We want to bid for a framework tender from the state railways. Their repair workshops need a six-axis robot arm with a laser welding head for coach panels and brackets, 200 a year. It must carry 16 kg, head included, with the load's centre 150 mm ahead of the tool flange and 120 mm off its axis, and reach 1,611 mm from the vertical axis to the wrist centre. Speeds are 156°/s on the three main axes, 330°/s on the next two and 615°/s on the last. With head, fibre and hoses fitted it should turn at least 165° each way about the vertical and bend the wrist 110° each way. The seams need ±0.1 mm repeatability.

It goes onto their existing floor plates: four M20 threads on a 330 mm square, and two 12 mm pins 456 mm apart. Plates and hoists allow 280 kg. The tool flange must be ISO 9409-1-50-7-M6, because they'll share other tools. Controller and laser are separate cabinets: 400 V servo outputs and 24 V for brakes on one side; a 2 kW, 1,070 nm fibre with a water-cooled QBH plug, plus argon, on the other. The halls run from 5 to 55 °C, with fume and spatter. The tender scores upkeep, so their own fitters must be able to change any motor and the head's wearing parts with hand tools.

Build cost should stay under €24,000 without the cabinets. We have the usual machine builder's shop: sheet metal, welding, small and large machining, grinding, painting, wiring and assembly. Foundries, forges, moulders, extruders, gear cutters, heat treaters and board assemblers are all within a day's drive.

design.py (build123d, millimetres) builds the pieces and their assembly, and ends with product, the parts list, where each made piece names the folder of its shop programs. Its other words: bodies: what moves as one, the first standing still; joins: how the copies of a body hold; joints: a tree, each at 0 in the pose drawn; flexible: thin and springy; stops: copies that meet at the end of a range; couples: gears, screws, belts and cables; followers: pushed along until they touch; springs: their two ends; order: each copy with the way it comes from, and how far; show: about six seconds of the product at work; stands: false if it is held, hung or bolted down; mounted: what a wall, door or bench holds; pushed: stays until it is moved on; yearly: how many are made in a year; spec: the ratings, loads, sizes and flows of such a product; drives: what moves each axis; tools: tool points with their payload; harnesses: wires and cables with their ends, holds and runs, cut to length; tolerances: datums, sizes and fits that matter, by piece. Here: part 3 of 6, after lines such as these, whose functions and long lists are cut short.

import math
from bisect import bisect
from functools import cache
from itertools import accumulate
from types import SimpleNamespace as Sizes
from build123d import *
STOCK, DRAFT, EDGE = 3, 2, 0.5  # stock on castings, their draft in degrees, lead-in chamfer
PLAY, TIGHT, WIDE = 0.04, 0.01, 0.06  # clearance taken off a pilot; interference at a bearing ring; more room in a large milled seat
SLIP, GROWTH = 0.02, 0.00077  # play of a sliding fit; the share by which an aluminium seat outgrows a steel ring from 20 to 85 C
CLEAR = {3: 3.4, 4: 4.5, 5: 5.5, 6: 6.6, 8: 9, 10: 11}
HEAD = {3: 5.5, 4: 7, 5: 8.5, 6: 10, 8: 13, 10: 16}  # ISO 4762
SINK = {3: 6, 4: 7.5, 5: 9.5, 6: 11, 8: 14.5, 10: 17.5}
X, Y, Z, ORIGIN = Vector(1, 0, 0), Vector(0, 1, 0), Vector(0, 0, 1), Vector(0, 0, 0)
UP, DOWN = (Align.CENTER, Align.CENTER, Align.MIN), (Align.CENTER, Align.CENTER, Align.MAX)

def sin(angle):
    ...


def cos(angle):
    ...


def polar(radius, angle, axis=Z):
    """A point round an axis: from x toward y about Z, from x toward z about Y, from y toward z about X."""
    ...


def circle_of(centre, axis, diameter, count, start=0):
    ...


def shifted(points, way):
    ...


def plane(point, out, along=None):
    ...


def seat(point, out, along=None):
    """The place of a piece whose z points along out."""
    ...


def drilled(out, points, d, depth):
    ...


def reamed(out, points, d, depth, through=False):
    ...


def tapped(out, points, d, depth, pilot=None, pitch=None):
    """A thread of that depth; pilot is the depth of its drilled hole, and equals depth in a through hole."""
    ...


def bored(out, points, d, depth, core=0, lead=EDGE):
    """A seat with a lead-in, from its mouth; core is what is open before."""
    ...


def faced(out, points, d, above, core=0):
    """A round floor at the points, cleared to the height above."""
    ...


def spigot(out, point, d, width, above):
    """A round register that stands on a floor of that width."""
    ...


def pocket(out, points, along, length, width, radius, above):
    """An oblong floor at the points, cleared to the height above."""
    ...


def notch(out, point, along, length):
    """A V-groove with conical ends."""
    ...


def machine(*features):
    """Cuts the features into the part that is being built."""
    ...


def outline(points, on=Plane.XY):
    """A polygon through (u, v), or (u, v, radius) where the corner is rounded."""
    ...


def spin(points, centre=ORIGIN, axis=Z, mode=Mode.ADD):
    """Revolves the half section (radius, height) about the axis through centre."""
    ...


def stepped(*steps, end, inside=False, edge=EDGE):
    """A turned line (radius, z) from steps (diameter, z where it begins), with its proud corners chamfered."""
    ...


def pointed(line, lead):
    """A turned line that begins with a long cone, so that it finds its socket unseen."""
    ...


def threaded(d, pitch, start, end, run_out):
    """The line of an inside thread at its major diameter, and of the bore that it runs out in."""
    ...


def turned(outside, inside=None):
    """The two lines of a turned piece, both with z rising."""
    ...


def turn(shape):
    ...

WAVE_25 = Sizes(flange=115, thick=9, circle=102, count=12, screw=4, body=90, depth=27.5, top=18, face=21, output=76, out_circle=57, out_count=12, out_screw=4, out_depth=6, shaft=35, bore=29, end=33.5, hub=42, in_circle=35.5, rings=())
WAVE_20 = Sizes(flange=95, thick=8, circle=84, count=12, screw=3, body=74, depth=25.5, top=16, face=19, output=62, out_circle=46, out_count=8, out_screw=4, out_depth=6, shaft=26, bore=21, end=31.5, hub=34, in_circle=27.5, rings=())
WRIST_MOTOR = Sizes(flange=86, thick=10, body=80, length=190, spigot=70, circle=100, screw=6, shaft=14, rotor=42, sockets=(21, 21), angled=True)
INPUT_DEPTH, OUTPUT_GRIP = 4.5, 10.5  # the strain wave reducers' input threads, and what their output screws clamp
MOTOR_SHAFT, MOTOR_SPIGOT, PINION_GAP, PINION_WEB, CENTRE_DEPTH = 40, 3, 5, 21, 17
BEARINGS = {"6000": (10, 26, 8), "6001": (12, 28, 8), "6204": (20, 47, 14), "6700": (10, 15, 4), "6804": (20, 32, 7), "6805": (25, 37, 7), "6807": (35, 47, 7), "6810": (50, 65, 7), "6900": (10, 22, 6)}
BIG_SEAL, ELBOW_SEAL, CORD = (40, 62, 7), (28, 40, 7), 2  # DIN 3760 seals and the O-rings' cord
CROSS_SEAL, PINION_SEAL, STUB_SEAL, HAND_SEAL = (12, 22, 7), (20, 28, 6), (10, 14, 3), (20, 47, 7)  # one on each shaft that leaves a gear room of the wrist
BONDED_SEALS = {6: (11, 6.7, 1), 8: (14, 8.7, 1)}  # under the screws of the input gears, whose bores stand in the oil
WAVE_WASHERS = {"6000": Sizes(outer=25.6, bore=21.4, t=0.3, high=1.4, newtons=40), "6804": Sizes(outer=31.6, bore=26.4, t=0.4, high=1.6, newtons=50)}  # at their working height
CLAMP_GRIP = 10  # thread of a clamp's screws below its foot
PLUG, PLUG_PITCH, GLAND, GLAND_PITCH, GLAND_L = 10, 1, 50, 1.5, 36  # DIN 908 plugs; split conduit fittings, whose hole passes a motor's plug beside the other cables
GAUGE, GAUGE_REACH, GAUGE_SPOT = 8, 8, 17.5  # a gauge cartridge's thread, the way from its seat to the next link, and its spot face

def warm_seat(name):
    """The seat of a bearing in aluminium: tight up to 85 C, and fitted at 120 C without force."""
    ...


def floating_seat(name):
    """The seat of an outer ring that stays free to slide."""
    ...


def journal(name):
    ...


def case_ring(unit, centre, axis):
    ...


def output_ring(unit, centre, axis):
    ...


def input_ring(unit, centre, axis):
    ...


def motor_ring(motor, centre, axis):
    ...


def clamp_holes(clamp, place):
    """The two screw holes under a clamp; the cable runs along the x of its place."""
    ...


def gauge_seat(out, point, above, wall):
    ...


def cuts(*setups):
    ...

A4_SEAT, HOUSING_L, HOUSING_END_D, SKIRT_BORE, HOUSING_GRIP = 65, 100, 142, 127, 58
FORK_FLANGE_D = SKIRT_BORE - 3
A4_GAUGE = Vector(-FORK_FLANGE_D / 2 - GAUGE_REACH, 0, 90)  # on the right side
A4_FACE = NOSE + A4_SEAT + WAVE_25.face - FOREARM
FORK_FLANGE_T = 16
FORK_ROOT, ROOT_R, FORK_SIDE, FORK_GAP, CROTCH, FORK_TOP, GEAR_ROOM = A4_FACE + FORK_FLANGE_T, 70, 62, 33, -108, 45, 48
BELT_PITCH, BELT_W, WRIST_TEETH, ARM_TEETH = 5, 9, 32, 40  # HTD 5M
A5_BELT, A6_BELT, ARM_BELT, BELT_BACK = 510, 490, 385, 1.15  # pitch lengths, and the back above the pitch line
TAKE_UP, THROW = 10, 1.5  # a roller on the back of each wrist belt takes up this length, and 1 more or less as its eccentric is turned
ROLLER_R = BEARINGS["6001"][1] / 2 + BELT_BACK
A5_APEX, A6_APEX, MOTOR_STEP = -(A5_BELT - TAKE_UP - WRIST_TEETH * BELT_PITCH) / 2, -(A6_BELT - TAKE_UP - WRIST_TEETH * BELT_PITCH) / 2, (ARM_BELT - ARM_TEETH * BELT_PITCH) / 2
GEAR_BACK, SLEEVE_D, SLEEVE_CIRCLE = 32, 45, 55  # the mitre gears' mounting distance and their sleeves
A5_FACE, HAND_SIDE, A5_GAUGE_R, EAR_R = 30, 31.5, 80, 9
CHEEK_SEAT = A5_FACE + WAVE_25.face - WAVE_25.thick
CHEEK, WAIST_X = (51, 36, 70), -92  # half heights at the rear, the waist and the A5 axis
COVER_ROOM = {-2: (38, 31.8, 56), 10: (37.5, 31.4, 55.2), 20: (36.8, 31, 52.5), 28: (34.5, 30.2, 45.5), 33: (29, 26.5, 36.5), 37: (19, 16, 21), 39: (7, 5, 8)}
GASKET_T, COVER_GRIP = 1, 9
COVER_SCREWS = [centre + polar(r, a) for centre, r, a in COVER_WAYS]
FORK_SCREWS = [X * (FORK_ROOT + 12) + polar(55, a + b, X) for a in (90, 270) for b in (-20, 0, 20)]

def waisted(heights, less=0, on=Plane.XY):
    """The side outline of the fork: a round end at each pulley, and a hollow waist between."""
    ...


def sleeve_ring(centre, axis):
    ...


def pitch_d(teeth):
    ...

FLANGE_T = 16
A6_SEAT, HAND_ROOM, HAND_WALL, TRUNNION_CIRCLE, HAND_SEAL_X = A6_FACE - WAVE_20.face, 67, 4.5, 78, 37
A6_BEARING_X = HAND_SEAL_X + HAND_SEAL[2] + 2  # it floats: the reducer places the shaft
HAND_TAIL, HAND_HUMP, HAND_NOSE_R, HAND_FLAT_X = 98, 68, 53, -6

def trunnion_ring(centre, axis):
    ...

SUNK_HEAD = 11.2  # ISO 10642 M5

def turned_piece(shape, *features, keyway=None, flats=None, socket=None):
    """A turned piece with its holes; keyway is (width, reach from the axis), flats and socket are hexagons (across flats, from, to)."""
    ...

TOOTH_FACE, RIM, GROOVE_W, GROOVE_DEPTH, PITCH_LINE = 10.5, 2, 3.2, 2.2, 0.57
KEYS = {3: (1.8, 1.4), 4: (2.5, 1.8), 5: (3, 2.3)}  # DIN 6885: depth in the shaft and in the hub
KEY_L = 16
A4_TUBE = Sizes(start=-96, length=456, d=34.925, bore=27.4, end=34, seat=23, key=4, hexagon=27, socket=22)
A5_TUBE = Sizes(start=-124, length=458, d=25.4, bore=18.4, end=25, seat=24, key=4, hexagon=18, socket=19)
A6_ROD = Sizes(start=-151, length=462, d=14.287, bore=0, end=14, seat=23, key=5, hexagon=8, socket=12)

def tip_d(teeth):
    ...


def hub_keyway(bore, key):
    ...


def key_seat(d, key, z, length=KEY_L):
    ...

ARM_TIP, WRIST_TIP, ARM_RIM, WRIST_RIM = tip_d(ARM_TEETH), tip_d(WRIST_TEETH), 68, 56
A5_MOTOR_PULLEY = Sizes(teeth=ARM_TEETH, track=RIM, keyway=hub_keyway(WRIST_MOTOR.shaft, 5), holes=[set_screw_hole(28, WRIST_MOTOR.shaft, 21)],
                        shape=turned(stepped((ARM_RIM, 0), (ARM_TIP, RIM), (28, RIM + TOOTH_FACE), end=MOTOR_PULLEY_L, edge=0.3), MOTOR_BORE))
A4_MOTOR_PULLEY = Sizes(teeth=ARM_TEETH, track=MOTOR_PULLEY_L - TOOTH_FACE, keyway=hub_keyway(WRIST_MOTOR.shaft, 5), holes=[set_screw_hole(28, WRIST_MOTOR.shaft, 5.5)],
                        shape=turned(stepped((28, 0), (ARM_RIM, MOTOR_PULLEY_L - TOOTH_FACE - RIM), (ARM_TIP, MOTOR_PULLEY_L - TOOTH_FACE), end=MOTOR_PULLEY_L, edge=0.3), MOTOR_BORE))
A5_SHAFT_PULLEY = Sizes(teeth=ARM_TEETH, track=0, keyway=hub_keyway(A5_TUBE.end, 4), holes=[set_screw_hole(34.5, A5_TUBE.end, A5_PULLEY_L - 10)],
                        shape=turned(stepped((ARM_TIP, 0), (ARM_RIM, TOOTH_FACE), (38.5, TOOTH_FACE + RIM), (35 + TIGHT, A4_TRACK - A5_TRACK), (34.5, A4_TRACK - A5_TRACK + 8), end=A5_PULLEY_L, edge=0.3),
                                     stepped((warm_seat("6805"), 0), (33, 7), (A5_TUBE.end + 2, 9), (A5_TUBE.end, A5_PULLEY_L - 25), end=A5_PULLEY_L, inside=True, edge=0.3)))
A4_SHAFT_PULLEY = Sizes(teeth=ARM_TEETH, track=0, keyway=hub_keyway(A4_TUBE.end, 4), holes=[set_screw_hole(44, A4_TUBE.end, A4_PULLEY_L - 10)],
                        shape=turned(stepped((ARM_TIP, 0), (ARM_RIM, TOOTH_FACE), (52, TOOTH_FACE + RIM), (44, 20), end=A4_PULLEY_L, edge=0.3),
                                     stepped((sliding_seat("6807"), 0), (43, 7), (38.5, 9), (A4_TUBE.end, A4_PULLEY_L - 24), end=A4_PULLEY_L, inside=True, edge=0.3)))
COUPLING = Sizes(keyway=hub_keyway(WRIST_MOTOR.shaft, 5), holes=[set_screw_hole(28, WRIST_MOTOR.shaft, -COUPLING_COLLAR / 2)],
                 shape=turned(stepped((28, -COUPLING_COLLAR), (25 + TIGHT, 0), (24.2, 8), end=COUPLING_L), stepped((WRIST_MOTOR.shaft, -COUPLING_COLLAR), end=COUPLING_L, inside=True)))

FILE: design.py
def pulley(sizes):
    blank = turned_piece(sizes.shape, *sizes.holes, keyway=sizes.keyway)
    with BuildPart() as wheel:
        add(blank)
        with BuildSketch(Plane.XY.offset(sizes.track)):
            with PolarLocations(tip_d(sizes.teeth) / 2, sizes.teeth):
                SlotOverall(2 * GROOVE_DEPTH, GROOVE_W)
        extrude(amount=TOOTH_FACE, mode=Mode.SUBTRACT)
    return wheel.part


def make_a4_motor_pulley():
    return pulley(A4_MOTOR_PULLEY)


def make_a5_motor_pulley():
    return pulley(A5_MOTOR_PULLEY)


def make_a4_shaft_pulley():
    return pulley(A4_SHAFT_PULLEY)


def make_a5_shaft_pulley():
    return pulley(A5_SHAFT_PULLEY)


def make_a6_coupling():
    return turned_piece(COUPLING.shape, *COUPLING.holes, keyway=COUPLING.keyway)


def drive_shape(shaft):
    pilot = (shaft.hexagon + 0.2) / 2
    inside = stepped((shaft.bore, 0), end=shaft.length, inside=True) if shaft.bore else [(0, 0), (0, shaft.length - shaft.socket - 5), (pilot, shaft.length - shaft.socket - 5), (pilot, shaft.length - 0.8), (pilot + 0.8, shaft.length)]
    return turned(stepped((shaft.end - SLIP, 0), (shaft.d, shaft.seat), end=shaft.length), inside)


def drive_key_seat(shaft):
    return key_seat(shaft.end, shaft.key, shaft.seat / 2)


def drive_shaft(shaft):
    return turned_piece(drive_shape(shaft), drive_key_seat(shaft), socket=(shaft.hexagon, shaft.length - shaft.socket, shaft.length))


def make_a4_drive_shaft():
    return drive_shaft(A4_TUBE)


def make_a5_drive_shaft():
    return drive_shaft(A5_TUBE)


def make_a6_drive_shaft():
    return drive_shaft(A6_ROD)


# ---------------------------------------------------------------- wrist gearing
MODULE, GEAR_TEETH, GEAR_FACE, ADDENDUM, DEDENDUM, BACKLASH, PRESSURE_ANGLE, SPIRAL = 2, 20, 8, 1.8, 2.4, 0.08, 20, 35  # ground spiral mitre gears, bought in pairs, for 10.7 m/s; apex at the origin
SHIM = 0.3  # under each gear cartridge's flange, picked at assembly to set the backlash
MESHING_LEAD = 216  # a spiral gear turns as it slides into mesh
# Both gear rooms are filled to two thirds with fluid grease NLGI 00, so that the gears dip in any pose; shaft seals on hardened, ground tracks and sealant on the flanges keep it in.
# One bearing places each shaft, and the other floats. A gear pushes off its apex with up to 125 N and pulls toward it with 28, which the wave washers outweigh.
GEAR_R, GEAR_PHASE, GEAR_DISH, GEAR_PIN, GEAR_HUB, WRIST_SHAFT, CROSS_PIN = MODULE * GEAR_TEETH / 2, 180 / GEAR_TEETH, 17, 26.5, 20, 10, 3
HEEL = (GEAR_R + ADDENDUM * sin(45), -GEAR_R + ADDENDUM * sin(45))
TOE = tuple(v * (1 - GEAR_FACE * sin(45) / GEAR_R) for v in HEEL)
GEAR_CROWN = [(GEAR_R - 3.5, -GEAR_R - 3.5), HEEL, TOE]
GEAR_MOUTH = [(TOE[0] - TOE[1] - GEAR_DISH - 0.3, -GEAR_DISH), (TOE[0] - 0.3, TOE[1])]
MITRE_GEAR = turned([(7.25, -GEAR_BACK), (7.25, 0.5 - GEAR_BACK), (GEAR_HUB / 2, 0.5 - GEAR_BACK), (GEAR_HUB / 2, GEAR_CROWN[0][1]), *GEAR_CROWN], [*stepped((WRIST_SHAFT, -GEAR_BACK), end=-GEAR_DISH, inside=True, edge=0.3), *GEAR_MOUTH])
HOLLOW_BORE, HOLLOW_BACK, HOLLOW_HUB, HOLLOW_KEY_L = 19, 30, 28, 10  # the A5 pinion is keyed and shrunk onto its tube
HOLLOW_GEAR = turned([(HOLLOW_HUB / 2, -HOLLOW_BACK), (HOLLOW_HUB / 2, GEAR_CROWN[0][1]), *GEAR_CROWN], [*stepped((HOLLOW_BORE, -HOLLOW_BACK), end=-GEAR_DISH, inside=True, edge=0.3), *GEAR_MOUTH])
HOLLOW_SEAT, HOLLOW_KEY_SEAT = HOLLOW_BORE + 3 * TIGHT, key_seat(HOLLOW_BORE, 3, -(HOLLOW_BACK + GEAR_DISH) / 2, HOLLOW_KEY_L)
SLIDING_END = WRIST_SHAFT - SLIP / 2
HEX_PLAY, PINION_END = SLIP, -184  # the hexagons go together with MoS2 paste; with the gears' backlash A5 loses 0.06 at the focus
STUB_SEAL_Z = PINION_END + BEARINGS["6700"][2] + 0.5
FLANGE_HUB, REAR_BEARING = A5_APEX - GEAR_BACK - A4_FACE, 6  # from the A4 reducer's face
REAR_SPRING, FRONT_BEARING = REAR_BEARING + BEARINGS["6804"][2], FLANGE_HUB - BEARINGS["6804"][2]
PINION_SEAL_Z = FRONT_BEARING - 1 - PINION_SEAL[2]
CLIP_GROOVE = (19, A4_FACE + REAR_BEARING - A5_APEX, 1.3)  # DIN 471 20 x 1.2: diameter, front wall, width
A5_PINION = turned(pointed(stepped((19.6, PINION_END), (19.9, CLIP_GROOVE[1] - 4), (CLIP_GROOVE[0], CLIP_GROOVE[1] - CLIP_GROOVE[2]), (journal("6804"), CLIP_GROOVE[1]), (23, -GEAR_BACK), (HOLLOW_SEAT, -HOLLOW_BACK), end=-GEAR_DISH, edge=0.2), 1.5),
                   stepped((BEARINGS["6700"][1] - TIGHT, PINION_END), (STUB_SEAL[1], PINION_END + BEARINGS["6700"][2]), (13, STUB_SEAL_Z + STUB_SEAL[2]), end=-GEAR_DISH, inside=True, edge=0.2))
A5_PINION_FLATS = (A5_TUBE.hexagon - HEX_PLAY, PINION_END, PINION_END + A5_TUBE.socket)
A6_STUB_END, A6_STUB_SHOULDER = -210, STUB_SEAL_Z + STUB_SEAL[2] + 1.5 + A5_APEX - A6_APEX
A6_STUB_TRACK = A6_STUB_END + A6_ROD.socket + 2  # it slides through the seal and the 6700; the 6900 places the shaft
A6_STUB = turned([*pointed(stepped((9.4, A6_STUB_END), end=A6_STUB_TRACK - 1), 1.4)[:-1], *stepped((SLIDING_END, A6_STUB_TRACK), (11.112, A6_STUB_SHOULDER), (journal("6900"), GEAR_DISH), end=GEAR_BACK + BEARINGS["6900"][2], edge=0.2)[1:]])
A6_STUB_FLATS = (A6_ROD.hexagon - HEX_PLAY, A6_STUB_END, A6_STUB_END + A6_ROD.socket)
HUB_FLANGE = 6
A4_HUB = turned(pointed(stepped((29.6, -32), (48, -HUB_FLANGE), end=3), 2.5), stepped((21.5, -32), (WAVE_25.hub, 0), end=3, inside=True))
A4_HUB_FLATS = (A4_TUBE.hexagon - HEX_PLAY, -32, -11)
A4_HUB_HOLES = [drilled(Z, input_ring(WAVE_25, ORIGIN, Z), CLEAR[3], HUB_FLANGE)]
FORK_FLANGE = turned(stepped((FORK_FLANGE_D, -2), (GEAR_ROOM - PLAY, FORK_FLANGE_T), (42, FORK_FLANGE_T + 12), end=FLANGE_HUB),  # the pilot leads the fork before the A6 shaft's bearing enters
                     stepped((WAVE_25.output, -2), (39, 0), (floating_seat("6804"), 2), (25, REAR_SPRING + WAVE_WASHERS["6804"].high), (PINION_SEAL[1], PINION_SEAL_Z), (warm_seat("6804"), FRONT_BEARING), end=FLANGE_HUB, inside=True))
FORK_FLANGE_SCREWS = output_ring(WAVE_25, Z * OUTPUT_GRIP, Z)
FORK_FLANGE_CUTS = {"reducer screws": [faced(Z, FORK_FLANGE_SCREWS, SINK[4], FORK_FLANGE_T - OUTPUT_GRIP), drilled(Z, FORK_FLANGE_SCREWS, CLEAR[4], OUTPUT_GRIP)],
                    "fork screws": [tapped(Z, [(p.Y, p.Z, FORK_FLANGE_T) for p in FORK_SCREWS], 6, FORK_FLANGE_T + 2, FORK_FLANGE_T + 2)]}
A4_NOTCH = notch(-X, (-FORK_FLANGE_D / 2, 0, A4_GAUGE.Z - A4_SEAT - WAVE_25.face), Z, 6)
SLEEVE_END, SLEEVE_FLANGE, WRIST_TRACK = 70, 5, 81.5  # from the wrist's middle plane
WRIST_PULLEY_END = WRIST_TRACK + TOOTH_FACE
SLEEVE_FLANGE_D, TRUNNION_FLANGE_D = 64, 88
CROSS_COLLAR = GEAR_BACK + BEARINGS["6000"][2], SLEEVE_END - BEARINGS["6000"][2]  # between the bearings: the pulley's screw clamps pulley and inner ring against it
CROSS_SEAL_Z = CROSS_COLLAR[0] + 1 + CROSS_SEAL[2]


def sleeve_bore(start):
    return stepped((warm_seat("6000"), start), (CROSS_SEAL[1], CROSS_COLLAR[0]), (18, CROSS_SEAL_Z), (floating_seat("6000"), CROSS_COLLAR[1] - WAVE_WASHERS["6000"].high), end=SLEEVE_END, inside=True)


SLEEVE = turned(stepped((SLEEVE_D - PLAY, GEAR_BACK), (SLEEVE_FLANGE_D, FORK_SIDE + SHIM), (34, FORK_SIDE + SLEEVE_FLANGE), end=SLEEVE_END), sleeve_bore(GEAR_BACK))
SLEEVE_HOLES = [drilled(Z, sleeve_ring(Z * (FORK_SIDE + SLEEVE_FLANGE), Z), CLEAR[4], SLEEVE_FLANGE)]
TRUNNION_PILOT, TRUNNION_BEARING, TRUNNION_GRIP = HAND_SIDE - 3, CHEEK_SEAT + 1, 4.5
TRUNNION = turned(stepped((HAND_ROOM - PLAY, TRUNNION_PILOT), (TRUNNION_FLANGE_D, HAND_SIDE + SHIM), (54, CHEEK_SEAT - 1.5), (50 + TIGHT, TRUNNION_BEARING), (38, TRUNNION_BEARING + 8), end=SLEEVE_END), sleeve_bore(TRUNNION_PILOT))
TRUNNION_SCREWS = trunnion_ring(Z * (HAND_SIDE + TRUNNION_GRIP), Z)
TRUNNION_CUTS = {"screws": [faced(Z, TRUNNION_SCREWS, SINK[4], 4.5), drilled(Z, TRUNNION_SCREWS, CLEAR[4], TRUNNION_GRIP)]}
BEARING_RING_T, BEARING_RING_BORE = 12, 64.975  # N6 for the 6810, which only swings, and whose aluminium journal tightens as this seat eases
BEARING_RING = turned(stepped((WAVE_25.flange + 1 - PLAY - WIDE, 0), end=BEARING_RING_T), stepped((BEARING_RING_BORE, 0), (59, TRUNNION_BEARING + 7.4 - CHEEK_SEAT), end=BEARING_RING_T, inside=True))  # the shoulder stands 0.4 off the bearing: the reducer sets the place
BEARING_RING_HOLES = [drilled(Z, circle_of(Z * BEARING_RING_T, Z, WAVE_25.circle, 6), CLEAR[4], BEARING_RING_T)]
CROSS_SHAFT_END, CROSS_KEY_Z = WRIST_PULLEY_END - 0.5, 80
CROSS_JOURNAL = WRIST_SHAFT + TIGHT / 2  # k6 under the pinned gear and the locating bearing, whose outer ring is tight as well
CROSS_SHAFT = turned(stepped((CROSS_JOURNAL, GEAR_DISH), (CROSS_SEAL[0], CROSS_COLLAR[0]), (14, CROSS_SEAL_Z + 4), (journal("6000"), CROSS_COLLAR[1]), (SLIDING_END, SLEEVE_END), end=CROSS_SHAFT_END, edge=0.3))
CROSS_KEY_SEAT, CROSS_END_THREAD = key_seat(WRIST_SHAFT, 3, CROSS_KEY_Z), tapped(Z, Z * CROSS_SHAFT_END, 4, 10)
WRIST_PULLEY = Sizes(teeth=WRIST_TEETH, track=WRIST_TRACK, keyway=hub_keyway(WRIST_SHAFT, 3), holes=[],
                     shape=turned(stepped((14.8, SLEEVE_END), (22, SLEEVE_END + 1), (WRIST_RIM, WRIST_TRACK - RIM), (WRIST_TIP, WRIST_TRACK), end=WRIST_PULLEY_END, edge=0.3),
                                  stepped((WRIST_SHAFT, SLEEVE_END), end=WRIST_PULLEY_END, inside=True, edge=0.3)))
A5_INPUT = A5_FACE + WAVE_25.face + WAVE_25.end
A5_PULLEY_SCREWS = input_ring(WAVE_25, Z * (A5_INPUT + 4), Z)
A5_REDUCER_PULLEY = Sizes(teeth=WRIST_TEETH, track=WRIST_TRACK, keyway=None, holes=[faced(Z, A5_PULLEY_SCREWS, SINK[3], WRIST_PULLEY_END - A5_INPUT - 4), drilled(Z, A5_PULLEY_SCREWS, CLEAR[3], 4)],
                          shape=turned(stepped((WRIST_RIM, WRIST_TRACK - RIM), (WRIST_TIP, WRIST_TRACK), end=WRIST_PULLEY_END, edge=0.3),
                                       stepped((WAVE_25.hub, WRIST_TRACK - RIM), (24, A5_INPUT), end=WRIST_PULLEY_END, inside=True, edge=0.3)))
WASHER_T = 1.52
ROLLER_Z, ECCENTRIC_L = WRIST_TRACK + (TOOTH_FACE - BEARINGS["6001"][2]) / 2 - FORK_SIDE, 29
ECCENTRIC = turned(stepped((19, 0), (15.5, ROLLER_Z - 1.5), (BEARINGS["6001"][0] + TIGHT, ROLLER_Z), end=ECCENTRIC_L, edge=0.2))
ECCENTRIC_FLATS, ECCENTRIC_HOLE = (17, 0, 10), drilled(Z, (THROW, 0, ECCENTRIC_L), 6.2, ECCENTRIC_L)
A6_INPUT, A6_COLLAR = A6_SEAT - WAVE_20.end, A6_BEARING_X + BEARINGS["6204"][2]
A6_INPUT_SHAFT = turned(stepped((SLIDING_END, GEAR_DISH), end=GEAR_BACK, edge=0.3)[:2] + [(SLIDING_END / 2, GEAR_BACK)]
                        + pointed(stepped((journal("6204"), GEAR_BACK), (24, A6_COLLAR), (21.6, A6_COLLAR + 3), (40, A6_INPUT - HUB_FLANGE), end=A6_INPUT + 3, edge=0.3), 1),
                        [(0, GEAR_DISH), (0, A6_INPUT - 4), (7, A6_INPUT - 4), (7, A6_INPUT), (WAVE_20.hub / 2, A6_INPUT), (WAVE_20.hub / 2, A6_INPUT + 2.5), (WAVE_20.hub / 2 + EDGE, A6_INPUT + 3)])
A6_INPUT_HOLES = [drilled(Z, input_ring(WAVE_20, Z * A6_INPUT, Z), CLEAR[3], HUB_FLANGE)]
TOOL_CIRCLE, TOOL_RECESS, TOOL_SPIGOT = 50, 31.5, 63  # ISO 9409-1-50-7-M6
TOOL_COLLAR = 73
TOOL_FLANGE = turned(stepped((TOOL_COLLAR, -2), (TOOL_SPIGOT, FLANGE_T - 8), end=FLANGE_T), stepped((WAVE_20.output, -2), (29, 0), (16, 2), (TOOL_RECESS, FLANGE_T - 6), end=FLANGE_T, inside=True))
TOOL_HOLES = circle_of(ORIGIN, Z, TOOL_CIRCLE, 8, 90)  # the first takes the dowel
FLANGE_SCREWS = output_ring(WAVE_20, Z * OUTPUT_GRIP, Z)
TOOL_FLANGE_CUTS = {"reducer screws": [faced(Z, FLANGE_SCREWS, SINK[4], FLANGE_T - OUTPUT_GRIP), drilled(Z, FLANGE_SCREWS, CLEAR[4], OUTPUT_GRIP)],
                    "tool pattern": [tapped(Z, shifted(TOOL_HOLES[1:], Z * FLANGE_T), 6, 10), reamed(Z, TOOL_HOLES[0] + Z * FLANGE_T, 6, 7)]}
A6_NOTCH = notch(Y, (0, TOOL_COLLAR / 2, 1), Z, 6)
A6_GAUGE, NOSE_RING_L, NOSE_RING_END_R, NOSE_RING_GRIP = A6_NOTCH.points[0] + Vector(0, GAUGE_REACH, WAVE_20.face), 29, 42, 9
# The hand's cone runs on over the A6 reducer, whose screws hold it; it carries the gauge of A6, and makes a labyrinth round the flange.
NOSE_RING = turned([(HAND_NOSE_R - EDGE, 0.3), (HAND_NOSE_R, 0.3 + EDGE), (HAND_NOSE_R, 6), (NOSE_RING_END_R, NOSE_RING_L - 1), (NOSE_RING_END_R - 1, NOSE_RING_L)],
                   stepped((WAVE_20.flange + 0.4, 0.3), (WAVE_20.body + 0.1, WAVE_20.thick), end=NOSE_RING_L, inside=True))
A6_CASE_SCREWS = case_ring(WAVE_20, Z * (WAVE_20.thick + NOSE_RING_GRIP), Z)
NOSE_RING_FRONT = {"screw pockets": [pocket(Z, p + radial * 4, radial, 14.6, 6.6, 3, NOSE_RING_L - p.Z) for p in A6_CASE_SCREWS for radial in [Vector(p.X, p.Y).normalized()]],
                   "screw holes": [drilled(Z, A6_CASE_SCREWS, CLEAR[3], NOSE_RING_GRIP)]}
NOSE_RING_ABOVE = {"gauge seat": gauge_seat(Y, A6_GAUGE, 8, 8)}


def pin_hole(d, z, angle=0):
    return reamed(polar(1, angle), polar(d / 2, angle) + Z * z, CROSS_PIN, d, True)


def gap_flank(count=8):
    """One flank of the tooth gap on +x, from root to tip, where the plane z = -1 cuts it: Tredgold's involute on the back cone."""
    pitch = GEAR_R / cos(45)
    base, involute = pitch * cos(PRESSURE_ANGLE), lambda a: math.tan(a) - a
    points = []
    for k in range(count):
        r = pitch - DEDENDUM + (DEDENDUM + ADDENDUM + 0.3) * k / (count - 1)
        half = (math.pi * MODULE + BACKLASH) / 4 / pitch + involute(math.acos(min(1, base / r))) - involute(math.radians(PRESSURE_ANGLE))
        depth, turn_by = 2 * GEAR_R - r * sin(45), half / cos(45)
        points.append((r * cos(45) * math.cos(turn_by) / depth, r * cos(45) * math.sin(turn_by) / depth))
    return points


def on_spiral(point, hand):
    """A point of a straight tooth, turned about the axis as far as the spiral has run at its distance from the apex."""
    middle = GEAR_R / sin(45) - GEAR_FACE / 2
    return tuple(point.rotate(Axis.Z, -hand * math.degrees(math.log(point.length / middle)) * sin(SPIRAL) / cos(SPIRAL) / sin(45)))[:2]

def toothed(blank, hand, phase=0):
    """hand is 1 for a right-hand spiral, and -1 for its mate."""
    toe, heel = -TOE[1] - 1, GEAR_R + 3
    with BuildPart() as gap:
        for depth in (toe + (heel - toe) * k / 5 for k in range(6)):
            with BuildSketch(Plane.XY.offset(-depth)):
                with BuildLine():
                    left, right = [[on_spiral(Vector(x, side * y, -1) * depth, hand) for x, y in gap_flank()] for side in (1, -1)]
                    Spline(*left)
                    Spline(*right)
                    Line(left[0], right[0])
                    Line(left[-1], right[-1])
                make_face()
        loft()
    with BuildPart() as gear:
        add(blank)
        with PolarLocations(0, GEAR_TEETH, phase):
            add(gap.part, mode=Mode.SUBTRACT)
    return gear.part


def mitre_gear(hand):
    return toothed(turned_piece(MITRE_GEAR, pin_hole(GEAR_HUB, -GEAR_PIN)), hand)


def hollow_pinion():
    return toothed(turned_piece(HOLLOW_GEAR, keyway=hub_keyway(HOLLOW_BORE, 3)), -1, GEAR_PHASE)


def make_a5_pinion_shaft():
    return turned_piece(A5_PINION, HOLLOW_KEY_SEAT, flats=A5_PINION_FLATS)


def make_a6_wrist_shaft():
    return turned_piece(A6_STUB, pin_hole(journal("6900"), GEAR_PIN, GEAR_PHASE), flats=A6_STUB_FLATS)


def make_a4_input_hub():
    return turned_piece(A4_HUB, *A4_HUB_HOLES, flats=A4_HUB_FLATS)


def make_fork_flange():
    return turned_piece(FORK_FLANGE, *cuts(FORK_FLANGE_CUTS), A4_NOTCH)


def make_gear_sleeve():
    return turned_piece(SLEEVE, *SLEEVE_HOLES)


def make_tension_eccentric():
    return turned_piece(ECCENTRIC, ECCENTRIC_HOLE, flats=ECCENTRIC_FLATS)


def make_trunnion():
    return turned_piece(TRUNNION, *cuts(TRUNNION_CUTS))


def make_trunnion_seat():
    return turned_piece(BEARING_RING, *BEARING_RING_HOLES)


def make_cross_shaft():
    return turned_piece(CROSS_SHAFT, pin_hole(CROSS_JOURNAL, GEAR_PIN), CROSS_KEY_SEAT, CROSS_END_THREAD)


def make_wrist_pulley():
    return pulley(WRIST_PULLEY)


def make_a5_reducer_pulley():
    return pulley(A5_REDUCER_PULLEY)


def ring(outer, bore, height):
    with BuildPart() as piece:
        with BuildSketch():
            Circle(outer / 2)
            Circle(bore / 2, mode=Mode.SUBTRACT)
        extrude(amount=height)
    return piece.part


def make_belt_guide_disc():
    return ring(WRIST_RIM, CLEAR[4], WASHER_T)


def make_a6_input_shaft():
    return turned_piece(A6_INPUT_SHAFT, pin_hole(WRIST_SHAFT, GEAR_PIN, GEAR_PHASE), *A6_INPUT_HOLES)


def make_tool_flange():
    return turned_piece(TOOL_FLANGE, *cuts(TOOL_FLANGE_CUTS), A6_NOTCH)


def make_nose_ring():
    return turned_piece(NOSE_RING, *cuts(NOSE_RING_FRONT, NOSE_RING_ABOVE))


def shim(outer, pilot, screws):
    with BuildPart() as piece:
        add(ring(outer, pilot + 0.4, SHIM))
        with Locations(*screws):
            Hole(CLEAR[4] / 2)
    return piece.part


def make_sleeve_shim():
    return shim(SLEEVE_FLANGE_D, SLEEVE_D, sleeve_ring(ORIGIN, Z))


def make_trunnion_shim():
    return shim(TRUNNION_FLANGE_D, HAND_ROOM, trunnion_ring(ORIGIN, Z))


def make_cover_gasket():
    with BuildPart() as gasket:
        extrude(waisted(CHEEK), GASKET_T)
        extrude(waisted(COVER_ROOM[-2], 1), GASKET_T, mode=Mode.SUBTRACT)
        Hole(WAVE_25.flange / 2 + 1)
        with Locations(*COVER_SCREWS):
            Hole(CLEAR[4] / 2)
    return gasket.part


# ---------------------------------------------------------------- tool bracket, from the flange's face
ADAPTER_T, BAR_W, BAR_T, KNEE, KNEE_ANGLE, SHIN, BAR_SCREWS = 14, 32, 22.225, 120, 47, 76, 8
BAR_KEY = 2  # the bracket's ends stand this deep in slots, so that a knock cannot turn them
ADAPTER = turned(stepped((TOOL_RECESS - PLAY, -5), (66, 0), end=ADAPTER_T))
ADAPTER_SCREWS = shifted([p for k, p in enumerate(TOOL_HOLES) if k % 2], Z * 7.5)
ADAPTER_FRONT = {"flange screws": [faced(Z, ADAPTER_SCREWS, SINK[6], ADAPTER_T - 7.5), drilled(Z, ADAPTER_SCREWS, CLEAR[6], 7.5)], "bracket slot": [pocket(Z, Z * (ADAPTER_T - BAR_KEY), Y, 84, BAR_T + 2 * PLAY, 7, BAR_KEY)]}
BAR_SEATS = [Vector(0, side * BAR_SCREWS, 4) for side in (-1, 1)]
ADAPTER_REAR = {"bracket screws": [faced(-Z, BAR_SEATS, SINK[6], 9), drilled(-Z, BAR_SEATS, CLEAR[6], ADAPTER_T - 4)], "dowel hole": [reamed(-Z, TOOL_HOLES[0], 6 + SLIP, 7)]}
SHIN_END = Pos(KNEE, 0, 0) * Rot(0, -KNEE_ANGLE, 0) * Pos(SHIN, 0, 0)
BAR_DRILLING = [tapped(-X, [(ADAPTER_T - BAR_KEY, 0, side * BAR_SCREWS) for side in (-1, 1)], 6, 15), tapped(polar(1, KNEE_ANGLE, Y), [(SHIN_END * Pos(BAR_KEY, 0, side * BAR_SCREWS)).position for side in (-1, 1)], 6, 15)]
HEAD_PLATE_D, HEAD_PLATE_T = 68, 38
HEAD_PLATE = turned(stepped((HEAD_PLATE_D, 0), end=HEAD_PLATE_T))
HEAD_PLATE_HOLES = [Vector(a * 20, b * 20, 0) for a in (-1, 1) for b in (-1, 1)]
HEAD_PLATE_SEATS = [Vector(0, side * BAR_SCREWS, 6) for side in (-1, 1)]
HEAD_PLATE_SLOT = {"bracket slot": [pocket(-Z, Z * BAR_KEY, Y, 84, BAR_T + 2 * PLAY, 7, BAR_KEY)]}
HEAD_PLATE_CUTS = {"bracket screws": [faced(Z, HEAD_PLATE_SEATS, SINK[6], HEAD_PLATE_T - 6), drilled(Z, HEAD_PLATE_SEATS, CLEAR[6], 6)], "head screws": [drilled(Z, shifted(HEAD_PLATE_HOLES, Z * HEAD_PLATE_T), CLEAR[6], HEAD_PLATE_T)]}


def make_tool_adapter():
    return turned_piece(ADAPTER, *cuts(ADAPTER_FRONT, ADAPTER_REAR))


def bracket_outline():
    half, (upper, lower) = BAR_W / 2, [(SHIN_END * Pos(BAR_KEY, 0, side * BAR_W / 2)).position for side in (1, -1)]
    mitre = half * sin(KNEE_ANGLE / 2) / cos(KNEE_ANGLE / 2)
    return outline([(ADAPTER_T - BAR_KEY, -half), (KNEE + mitre, -half, 20), (lower.X, lower.Z), (upper.X, upper.Z), (KNEE - mitre, half, 12), (ADAPTER_T - BAR_KEY, half)], Plane.XZ)


def make_head_bracket():
    with BuildPart() as bracket:
        extrude(bracket_outline(), BAR_T / 2, both=True)
        machine(*BAR_DRILLING)
    return bracket.part


def make_head_plate():
    return turned_piece(HEAD_PLATE, *cuts(HEAD_PLATE_CUTS, HEAD_PLATE_SLOT))


# ---------------------------------------------------------------- welding head: z up the beam from the nozzle's tip
BODY_LOW, BODY_TOP, BODY_NECK_R, BODY_R, BODY_BACK, HEAD_MOUNT_Z, DRAWER_FACE = 196, 336, 46, 60, -36, 242, 33
BODY = turned([(BODY_NECK_R - 1, BODY_LOW), (BODY_NECK_R, BODY_LOW + 1), (BODY_NECK_R, 232), (BODY_R, 284), (BODY_R, 322), (51, BODY_TOP)])
LENS_TUBE_D, TOP_FLANGE, TOP_CIRCLE, GAS_CIRCLE = 38, 56, 47, 77
DRAWER_W, DRAWER_H, DRAWER_END, GLASS_D, GLASS_T, GLASS_SEAL = 44, 10, -24, 30, 2, 3.2  # the slot's roof squeezes the seal from 4 to this height
GLASS_SEAT, BEAM_WAY = DRAWER_H - GLASS_SEAL - GLASS_T, 24
RAMP_ANGLE, RAMP_RISE = 10, 1.5  # the roof's mouth stands 0.7 above the free seal, and closes on it as the drawer goes in
GAS_PORT, WATER_IN, SENSOR_PORT = Vector(36, 0, BODY_TOP), Vector(-28, -28, BODY_TOP), Vector(-38, 12, BODY_TOP)  # gas in front of the beam, water and sensor behind it
GAS_WAY, GAS_RING = Vector(30, 0, BODY_LOW), 10  # where the gas passes into the tube, and the bore of its O-ring
WATER_OUT, WATER_OUT_WAY = Vector(WATER_IN.X, 45, 300), polar(1, 110, Y)
DRAWER_SCREWS = [Vector(side * 27, DRAWER_FACE, BODY_LOW + DRAWER_H / 2) for side in (-1, 1)]
GAS_SCREWS = circle_of(Z * BODY_LOW, Z, GAS_CIRCLE, 3, 30)
GAS_DEPTH, LENS_BORE_END = 74, 222  # the gas holes from above and below break into each other sideways
BODY_ABOVE = {"lens tube seat": [bored(Z, Z * BODY_TOP, LENS_TUBE_D, BODY_TOP - LENS_BORE_END), tapped(Z, circle_of(Z * BODY_TOP, Z, TOP_CIRCLE, 4, 45), 4, 13)],
              "ports": [tapped(Z, GAS_PORT, PLUG, 10, 14, PLUG_PITCH), faced(Z, GAS_PORT - Z * GAS_DEPTH, 8.8, GAS_DEPTH), tapped(Z, WATER_IN, PLUG, 10, BODY_TOP - WATER_OUT.Z + 6, PLUG_PITCH), tapped(Z, SENSOR_PORT, PLUG, 11, pitch=PLUG_PITCH)]}
BODY_BELOW = {"drawer slot": [pocket(-Z, (0, DRAWER_END + 40, BODY_LOW + DRAWER_H), Y, 80, DRAWER_W, 7, DRAWER_H)], "tube screws": [tapped(-Z, GAS_SCREWS, 4, 10)],
              "drawer face": [pocket(-Z, (0, DRAWER_FACE + 10, BODY_LOW + DRAWER_H + 5), X, 84, 20, 7, DRAWER_H + 5)],
              "beam way": [faced(-Z, Z * (BODY_LOW + DRAWER_H), BEAM_WAY, DRAWER_H), bored(-Z, Z * (BODY_LOW + DRAWER_H), BEAM_WAY, LENS_BORE_END - BODY_LOW - DRAWER_H + 1, lead=1)],
              "gas way": [faced(-Z, GAS_WAY + Z * GAS_DEPTH, 8.8, GAS_DEPTH)]}
BODY_REAR = {"plate seat": [faced(-X, (BODY_BACK, 0, HEAD_MOUNT_Z), HEAD_PLATE_D + 0.2, BODY_R + BODY_BACK)]}
BODY_LEFT = {"water outlet": [faced(Y, WATER_OUT, 24, 14), tapped(Y, WATER_OUT, PLUG, 10, WATER_OUT.Y - WATER_IN.Y, PLUG_PITCH)]}
BODY_RAMP = {"seal ramp": [pocket(polar(1, RAMP_ANGLE - 90, X), (0, DRAWER_FACE, BODY_LOW + DRAWER_H + RAMP_RISE), X, DRAWER_W - 4, 34, 7, RAMP_RISE + 0.5)]}
BODY_ROUND = [tapped(Y, DRAWER_SCREWS, 4, 8), tapped(-X, [(BODY_BACK, p.X, HEAD_MOUNT_Z + p.Y) for p in HEAD_PLATE_HOLES], 6, 14)]
LENS_TUBE_TOP, SOCKET_TOP, FIBRE_TOP, FIBRE_NOSE = BODY_TOP + 8, 398, 455, 20
LENS_D, LENS_SEAT, LENS_EDGE, LENS_GAP, LENS_THREAD, LENS_RING_H = 30, 252, 4, 10, 33, 7
LENS_STACK = LENS_SEAT - 2 * LENS_EDGE - LENS_GAP
FIBRE_TIP = LENS_SEAT + 96  # the collimator's back focal length; the 20 mm beam then comes to its focus 12 below the nozzle
LENS_TUBE = turned(stepped((LENS_TUBE_D - PLAY, LENS_STACK - 9), (TOP_FLANGE, BODY_TOP), end=LENS_TUBE_TOP),
                   threaded(LENS_THREAD, 1, LENS_STACK - 9, LENS_STACK + 0.5, LENS_STACK + 2.5) + stepped((LENS_D + 0.1, LENS_STACK + 2.5), (27, LENS_SEAT), end=LENS_TUBE_TOP, inside=True, edge=0.3))
LENS_SPACER = turned(stepped((LENS_D, 0), end=LENS_GAP, edge=0.3), stepped((27, 0), end=LENS_GAP, inside=True, edge=0.3))
LENS_RING = turned(stepped((LENS_THREAD, 0), end=LENS_RING_H, edge=0.7), stepped((26, 0), end=LENS_RING_H, inside=True, edge=0.3))
LENS_RING_SLOT = pocket(-Z, Z * 1.5, X, 44, 3, 1.5, 1.5)
SOCKET_SCREWS = circle_of(Z * (LENS_TUBE_TOP + 6), Z, TOP_CIRCLE, 4, 45)
FIBRE_CONE, BAYONET_Z, BAYONET_PIN, BAYONET_R, BAYONET_TURN = [(8, FIBRE_TIP + 18), (FIBRE_NOSE / 2, FIBRE_TIP + 26)], SOCKET_TOP - 10, 4, 13, 45  # QBH: the cone seats the plug, and the bayonet locks it
FIBRE_PORTS = [Vector(21, side * 8, SOCKET_TOP + 32) for side in (-1, 1)]  # the plug's water, in and out
LENS_TUBE_HOLES = [drilled(Z, circle_of(Z * LENS_TUBE_TOP, Z, TOP_CIRCLE, 4, 45), CLEAR[4], LENS_TUBE_TOP - BODY_TOP)]
TUBE_D, TUBE_END, TUBE_THREAD, TUBE_FLANGE, NOZZLE_L, NOZZLE_THREAD, NOZZLE_SEAT = 64, 103, 56, 7, 35.5, 16, 27.5
FOCUS_TRAVEL, LOCK_RING_H, CONE_GRIP = 11, 8, 10  # the cone screws this far each way, to set the nozzle to the focus of any pair of lenses; a ring locks it
CONE_SHOULDER, CONE_TOP = TUBE_END - LOCK_RING_H - FOCUS_TRAVEL, TUBE_END + CONE_GRIP + FOCUS_TRAVEL
TUBE_THREAD_TOP = CONE_TOP + FOCUS_TRAVEL + 2.5
GAS_TUBE = turned(stepped((TUBE_D, TUBE_END), (87, BODY_LOW - TUBE_FLANGE), end=BODY_LOW),
                  threaded(TUBE_THREAD, 1.5, TUBE_END, TUBE_THREAD_TOP, BODY_LOW - 10) + stepped((28, BODY_LOW - 10), end=BODY_LOW, inside=True))
GAS_TUBE_CUTS = {"gas way": [faced(Z, GAS_WAY - Z * 0.75 * CORD, GAS_RING + 2 * CORD, CORD), faced(Z, GAS_WAY + Vector(-3, 0, -14), 4, 13)],
                 "screws": [drilled(Z, GAS_SCREWS, CLEAR[4], TUBE_FLANGE)]}
NOZZLE_CONE = turned([(10, NOZZLE_SEAT), (14, 52), (TUBE_D / 2 + 1, 72), *stepped((TUBE_D + 2, 72), (TUBE_THREAD - 2.4, CONE_SHOULDER), (TUBE_THREAD, CONE_SHOULDER + 3), end=CONE_TOP, edge=1)[2:]],
                     [*threaded(NOZZLE_THREAD, 1, NOZZLE_SEAT, NOZZLE_SEAT + 10, 70), (23, CONE_SHOULDER), (23, CONE_TOP)])
LOCK_RING = turned(stepped((TUBE_D + 2, 0), end=LOCK_RING_H), stepped((TUBE_THREAD, 0), end=LOCK_RING_H, inside=True, edge=0.2))
LOCK_RING_HOLES = [drilled(polar(1, a), polar(TUBE_D / 2 + 1, a) + Z * LOCK_RING_H / 2, 4, 2.5) for a in range(0, 360, 90)]  # for a pin spanner
NOZZLE = turned([(3.5, 0), (7, NOZZLE_SEAT - 3), (9.5, NOZZLE_SEAT - 3), *stepped((19, NOZZLE_SEAT - 3), (NOZZLE_THREAD - 1.6, NOZZLE_SEAT), (NOZZLE_THREAD, NOZZLE_SEAT + 2), end=NOZZLE_L, edge=0.7)[2:]],
                [(2.5, 0), (2.5, 12), (4, 12), (4, NOZZLE_L)])  # twice as wide as the beam; 15 l/min of argon leave it at 13 m/s


def make_head_body():
    return turned_piece(BODY, *cuts(BODY_ABOVE, BODY_BELOW, BODY_REAR, BODY_LEFT, BODY_RAMP), *BODY_ROUND)


DRAWER_T, DRAWER_BAR = 9.525, 6
DRAWER_CUTS = {"glass seat": [bored(Z, Z * DRAWER_T, GLASS_D + 0.2, DRAWER_T - GLASS_SEAT), faced(Z, -Z * 0.5, GLASS_D - 4, GLASS_SEAT + 0.5)]}
DRAWER_HOLES = [drilled(Y, shifted(DRAWER_SCREWS, Vector(0, DRAWER_BAR, -BODY_LOW)), CLEAR[4], DRAWER_BAR)]


def drawer_outline():
    half = [(DRAWER_W / 2 - 4, DRAWER_END + 1, 8), (DRAWER_W / 2 - 4, DRAWER_FACE, 3.5), (33, DRAWER_FACE), (33, DRAWER_FACE + DRAWER_BAR, 2)]
    return outline(half + [(-u, *rest) for u, *rest in half[::-1]])


def make_glass_drawer():
    with BuildPart() as drawer:
        extrude(drawer_outline(), DRAWER_T)
        machine(*cuts(DRAWER_CUTS), *DRAWER_HOLES)
    return drawer.part


def make_lens_tube():
    return turned_piece(LENS_TUBE, *LENS_TUBE_HOLES)


def make_lens_spacer():
    return turned_piece(LENS_SPACER)


def make_lens_ring():
    return turned_piece(LENS_RING, LENS_RING_SLOT)


def make_gas_tube():
    return turned_piece(GAS_TUBE, *cuts(GAS_TUBE_CUTS))


def make_nozzle_cone():
    return turned_piece(NOZZLE_CONE)


def make_nozzle_lock_ring():
    return turned_piece(LOCK_RING, *LOCK_RING_HOLES)


def make_nozzle():
    return turned_piece(NOZZLE)


# ---------------------------------------------------------------- bought parts
SOCKET_BACK, SOCKET_STEP, SOCKET_H = 28, 16, 17  # the motors' two sockets: from the rear end, from the middle, above the body


def spline_section(d, z):
    with BuildSketch(Plane.XY.offset(z), mode=Mode.PRIVATE) as sketch:  # involute spline
        Circle(d / 2)
        with PolarLocations(d / 2, 10):
            Rectangle(3, d / 7, mode=Mode.SUBTRACT)
    return sketch.sketch


def motor_zones(m):
    """Where winding, brake and resolver lie behind the flange."""
    return (-0.6 * m.length, -m.thick - 10), (-0.78 * m.length, -0.65 * m.length), (6 - m.length, 24 - m.length)


def motor_mouths(m):
    """Mouth and way out of the power socket and of the resolver socket."""
    return [(Vector(m.body / 2 + SOCKET_H, side * SOCKET_STEP, SOCKET_BACK - m.length + 24 * m.angled), Z if m.angled else X) for side in (-1, 1)]


def motor_stator(m):
    winding, brake, resolver = motor_zones(m)
    with BuildPart() as case:
        for size, corner, start, end in ((m.flange, 0.045, 0, m.thick), (m.body, 0.14, m.thick, 0.62 * m.length), (m.body - 3, 0.14, 0.62 * m.length, 0.62 * m.length + 2), (m.body, 0.2, 0.62 * m.length + 2, m.length)):
            with BuildSketch(Plane.XY.offset(-start)) as square:
                Rectangle(size, size)
                chamfer(square.vertices(), corner * size)
            extrude(amount=start - end)
        chamfer(case.edges().group_by(Axis.Z)[0], 4)
        Cylinder(m.spigot / 2 - 0.01, MOTOR_SPIGOT, align=UP)
        for (mouth, out), d in zip(motor_mouths(m), m.sockets):
            with Locations(seat(mouth, out)):
                Cylinder(d / 2, 36 if m.angled else SOCKET_H, align=DOWN)
            with Locations((m.body / 2, mouth.Y, SOCKET_BACK - m.length)):
                Box(2 * SOCKET_H if m.angled else 6, d + 1, d + 1)
        machine(drilled(Z, motor_ring(m, ORIGIN, Z), m.screw + 1, m.thick), faced(-Z, motor_ring(m, -Z * m.thick, Z), SINK[m.screw] + 1, m.length))
        machine(faced(Z, Z * brake[0], m.rotor + 2, winding[1] - brake[0]), faced(Z, Z * brake[0], m.body - 16, brake[1] - brake[0]), faced(Z, Z * resolver[0], 52, resolver[1] - resolver[0]))
        machine(drilled(Z, Z * MOTOR_SPIGOT, m.shaft + 0.1, m.length - 2))
    return case.part


def motor_rotor(m):
    winding, _, resolver = motor_zones(m)
    with BuildPart() as rotor:
        with Locations(Z * (resolver[0] - 0.5)):
            Cylinder(m.shaft / 2, PINION_GAP - resolver[0] + 0.5, align=UP)
        with Locations(Z * winding[0]):
            Cylinder(m.rotor / 2, winding[1] - winding[0] - 0.3, align=UP)
        if m is WRIST_MOTOR:
            Cylinder(m.shaft / 2, MOTOR_SHAFT, align=UP)
            with BuildSketch(plane(Vector(m.shaft / 2 - KEYS[5][0], 0, 24), X, Z)):
                SlotOverall(25, 5)
            extrude(amount=5)
        else:
            extrude(spline_section(m.shaft, PINION_GAP), MOTOR_SHAFT - PINION_GAP)
            machine(drilled(Z, Z * MOTOR_SHAFT, m.centre, CENTRE_DEPTH))
    return rotor.part


def motor_insert(m, zone, d):
    start, end = motor_zones(m)[zone]
    return turned_piece(turned(stepped((d, start), end=end), [(m.shaft / 2 + 0.3, start), (m.shaft / 2 + 0.3, end)]))


def o_ring_groove(bore, z, out):
    machine(spigot(out, Z * z - out * 0.75 * CORD, bore - 0.7, 1.35 * CORD, CORD))


def reducer_case(u):
    with BuildPart() as case:
        turn(turned(stepped((u.body - SLIP, -u.depth), (u.flange, 0), (u.body - SLIP, u.thick), end=u.top, edge=0.8), [(u.shaft / 2 + 0.1, -u.depth), (u.shaft / 2 + 0.1, 2), (u.output / 2 + 0.1, 2), (u.output / 2 + 0.1, u.top)]))
        machine(drilled(Z, case_ring(u, Z * u.thick, Z), CLEAR[u.screw], u.thick))
        if u.rings:
            o_ring_groove(u.rings[0], 0, -Z)
    return case.part


def reducer_output(u):
    with BuildPart() as output:
        turn(turned(stepped((u.output - SLIP, 2.2), end=u.face), stepped((u.shaft + 0.6, 2.2), end=u.face, inside=True)))
        machine(drilled(Z, output_ring(u, Z * u.face, Z), u.out_screw, u.out_depth))
        if u.rings:
            o_ring_groove(u.rings[1], u.face, Z)
    return output.part


def reducer_input(u, motor=None):
    with BuildPart() as shaft:
        if motor:
            turn(turned(stepped((u.shaft, 0), end=u.length, edge=1), stepped((CLEAR[motor.centre], 0), (BONDED_SEALS[motor.centre][0] + 0.3, MOTOR_SHAFT - PINION_GAP + PINION_WEB), end=u.length, inside=True, edge=0)))
            extrude(spline_section(motor.shaft, 0), MOTOR_SHAFT - PINION_GAP, mode=Mode.SUBTRACT)
        else:
            turn(turned(stepped((u.hub - SLIP, -u.end), (u.shaft, -u.depth - 0.3), end=u.face - 1), stepped((u.bore, -u.end), end=u.face - 1, inside=True)))
            machine(drilled(-Z, input_ring(u, -Z * u.end, Z), 3, INPUT_DEPTH))
    return shaft.part


@cache
def bearing(name):
    """Inner and outer ring."""
    bore, outer, width = BEARINGS[name]
    split = bore + 0.32 * (outer - bore)
    return [turned_piece(turned(stepped((large, 0), end=width, edge=0.3), stepped((small, 0), end=width, inside=True, edge=0.3))) for small, large in ((bore, split), (split + 0.2, outer))]


@cache
def screw(d, length):
    """ISO 4762."""
    with BuildPart() as piece:
        spin([(0, -length), (d / 2 - 0.12 * d, -length), (d / 2, 0.12 * d - length), (d / 2, 0), (HEAD[d] / 2, 0), (HEAD[d] / 2, 0.9 * d), (0.45 * HEAD[d], d), (0, d)])
        with BuildSketch(Plane.XY.offset(d)):
            RegularPolygon({3: 2.5, 4: 3, 5: 4, 6: 5, 8: 6, 10: 8}[d] / 2, 6, major_radius=False)
        extrude(amount=-0.55 * d, mode=Mode.SUBTRACT)
    return piece.part


@cache
def button_screw(d, length):
    """ISO 7380."""
    head, height, key = {4: (7.6, 2.2, 2.5), 6: (10.5, 3.3, 4)}[d]
    return turned_piece(turned([(d / 2, -length), (d / 2, 0), (head / 2, 0), (head / 2, 0.15 * height), (0.42 * head, 0.55 * height), (0.26 * head, height)]), socket=(key, 0.4 * height, height))


def sunk_screw(length):
    """ISO 10642 M5."""
    return turned_piece(turned([(2.5, -length), (2.5, 2.5 - SUNK_HEAD / 2), (SUNK_HEAD / 2, 0)]), socket=(3, -2, 0))


@cache
def lock_nut():
    """ISO 7040 M6."""
    return turned_piece(turned(stepped((11.5, 0), (9.4, 5.2), end=7), [(3, 0), (3, 7)]), flats=(10, 0, 5.2))


@cache
def set_screw(length):
    """ISO 4026 M4."""
    return turned_piece(turned(stepped((4, -length), end=0)), socket=(2, -2, 0))


@cache
def dowel(d, length):
    return turned_piece(turned(stepped((d, 0), end=length, edge=0.1 * d)))


def slit_ring(outer, bore, height):
    """A spring pin or a lock washer, as fitted."""
    with BuildPart() as piece:
        turn(turned(stepped((outer, 0), end=height, edge=0.2), [(bore / 2, 0), (bore / 2, height)]))
        Box(0.36, outer, height, align=(Align.CENTER, Align.MAX, Align.MIN), mode=Mode.SUBTRACT)
    return piece.part


@cache
def parallel_key(width, length=KEY_L):
    with BuildPart() as key:
        with BuildSketch():
            SlotOverall(length, width)
        extrude(amount=width)
    return key.part


def circlip():
    """DIN 471 20 x 1.2, as it sits in its groove."""
    inner = CLIP_GROOVE[0] / 2
    with BuildPart() as clip:
        with BuildSketch():
            with Locations((0, 0.5)):
                Circle(inner + 2.1)
            Rectangle(11.6, inner + 3, align=(Align.CENTER, Align.MAX))
            Circle(inner, mode=Mode.SUBTRACT)
            Rectangle(3.6, 2 * inner, align=(Align.CENTER, Align.MAX), mode=Mode.SUBTRACT)
            with Locations((-3.8, -10.8), (3.8, -10.8)):
                Circle(1, mode=Mode.SUBTRACT)
        extrude(amount=1.2)
    return clip.part


def o_ring(bore):
    with BuildPart() as piece:
        Torus((bore + CORD) / 2, CORD / 2)
    return piece.part


def shaft_seal(bore, outer, width):
    with BuildPart() as seal:
        lip, rim, t = bore / 2, outer / 2, min(1.5, (outer - bore) / 8)
        spin([(lip + t, 0), (rim, 0), (rim, width), (rim - t, width), (rim - t, t), (lip + 5 * t / 3, t), (lip + t, width - 2 * t / 3), (lip, width - 2 * t / 3), (lip, width - 5 * t / 3)])
    return seal.part


def wave_washer(w):
    with BuildPart() as washer:
        rims = [Edge.make_spline([polar(d / 2, a) + Z * (w.high - w.t) * (1 + cos(3 * a)) / 2 for a in range(0, 360, 10)], periodic=True) for d in (w.bore, w.outer)]
        extrude(Face.make_surface_from_curves(*rims), w.t, dir=Z)
    return washer.part


def cable_clamp(c):
    """Both halves as one piece, closed."""
    with BuildPart() as clamp:
        Box(c.length, c.width, c.height, align=UP)
        fillet(clamp.edges().filter_by(Axis.Z), 5)
        machine(drilled(X, (c.length / 2, 0, c.height / 2), c.bore, c.length))
        heads = shifted(clamp_holes(c, Location()), Z * (c.screw - CLAMP_GRIP))
        machine(faced(Z, heads, 10.6, c.height), drilled(Z, heads, CLEAR[6], c.height))
    return clamp.part


def timing_belt(teeth, span, dip=None):
    """Round two equal pulleys, the first at the origin and the second on +x; one strand may dip under a roller."""
    r, slope = pitch_d(teeth) / 2, dip.slope if dip else 0
    bends = [(X * span, r, -90, 90 + slope), *([(dip.roller, -ROLLER_R, 90 + slope, 90 - slope)] if dip else []), (ORIGIN, r, 90 - slope, 270)]
    spots, ahead, root = [], 0, -PITCH_LINE - 0.5
    for (last, last_r, _, _), (centre, radius, start, stop) in zip(bends[-1:] + bends, bends):
        a, b = last + polar(last_r + root, start), centre + polar(radius + root, start)
        free, wrap = (b - a).length, radius * math.radians(stop - start)
        while ahead < free + wrap - 0.1:
            spots.append(a + (b - a) * (ahead / free) if ahead < free else centre + polar(radius + root, start + math.degrees((ahead - free) / radius)))
            ahead += BELT_PITCH
        ahead -= free + wrap
    with BuildPart() as belt:
        with BuildSketch():
            for lift, mode in ((BELT_BACK, Mode.ADD), (tip_d(teeth) / 2 - r, Mode.SUBTRACT)):
                with BuildLine():
                    arcs = [ThreePointArc(*[centre + polar(radius + lift, a) for a in (start, (start + stop) / 2, stop)]) for centre, radius, start, stop in bends]
                    for before, after in zip(arcs[-1:] + arcs, arcs):
                        Line(before @ 1, after @ 0)
                make_face(mode=mode)
            with Locations(*spots):
                Circle(1.45)
        extrude(amount=BELT_W / 2, both=True)
    return belt.part


def lens(rise):
    with BuildPart() as glass:
        with BuildSketch(Plane.XZ):
            with BuildLine():
                Polyline((0, LENS_EDGE + rise), (0, 0), (LENS_D / 2, 0), (LENS_D / 2, LENS_EDGE), (13, LENS_EDGE))
                TangentArc((0, LENS_EDGE + rise), (13, LENS_EDGE), tangent=(1, 0))
            make_face()
        revolve(axis=Axis.Z)
    return glass.part


POWER_SOCKET_H, HOOD_H, DATA_SOCKET_H, HOOD_GLAND, SOCKET_TAIL, FITTING_H, SENSOR_H = 28, 62, 22, Vector(0, -71, 38), 16, 20, 30

LATCH_SPAN, ELBOW_MOUTH = 56, Vector(22, 0, 18)
DATA_THREAD, DATA_PLUG_IN, DATA_PLUG_L = 23, 12, 64  # M23 x 1
LATCH_PINS = [Vector(0, side * LATCH_SPAN / 2, 13) for side in (-1, 1)]
FRAME_EARTHS = [Vector(0, side * 36, -SOCKET_TAIL) for side in (-1, 1)]  # the insert's two PE terminals, whose contacts make first and break last
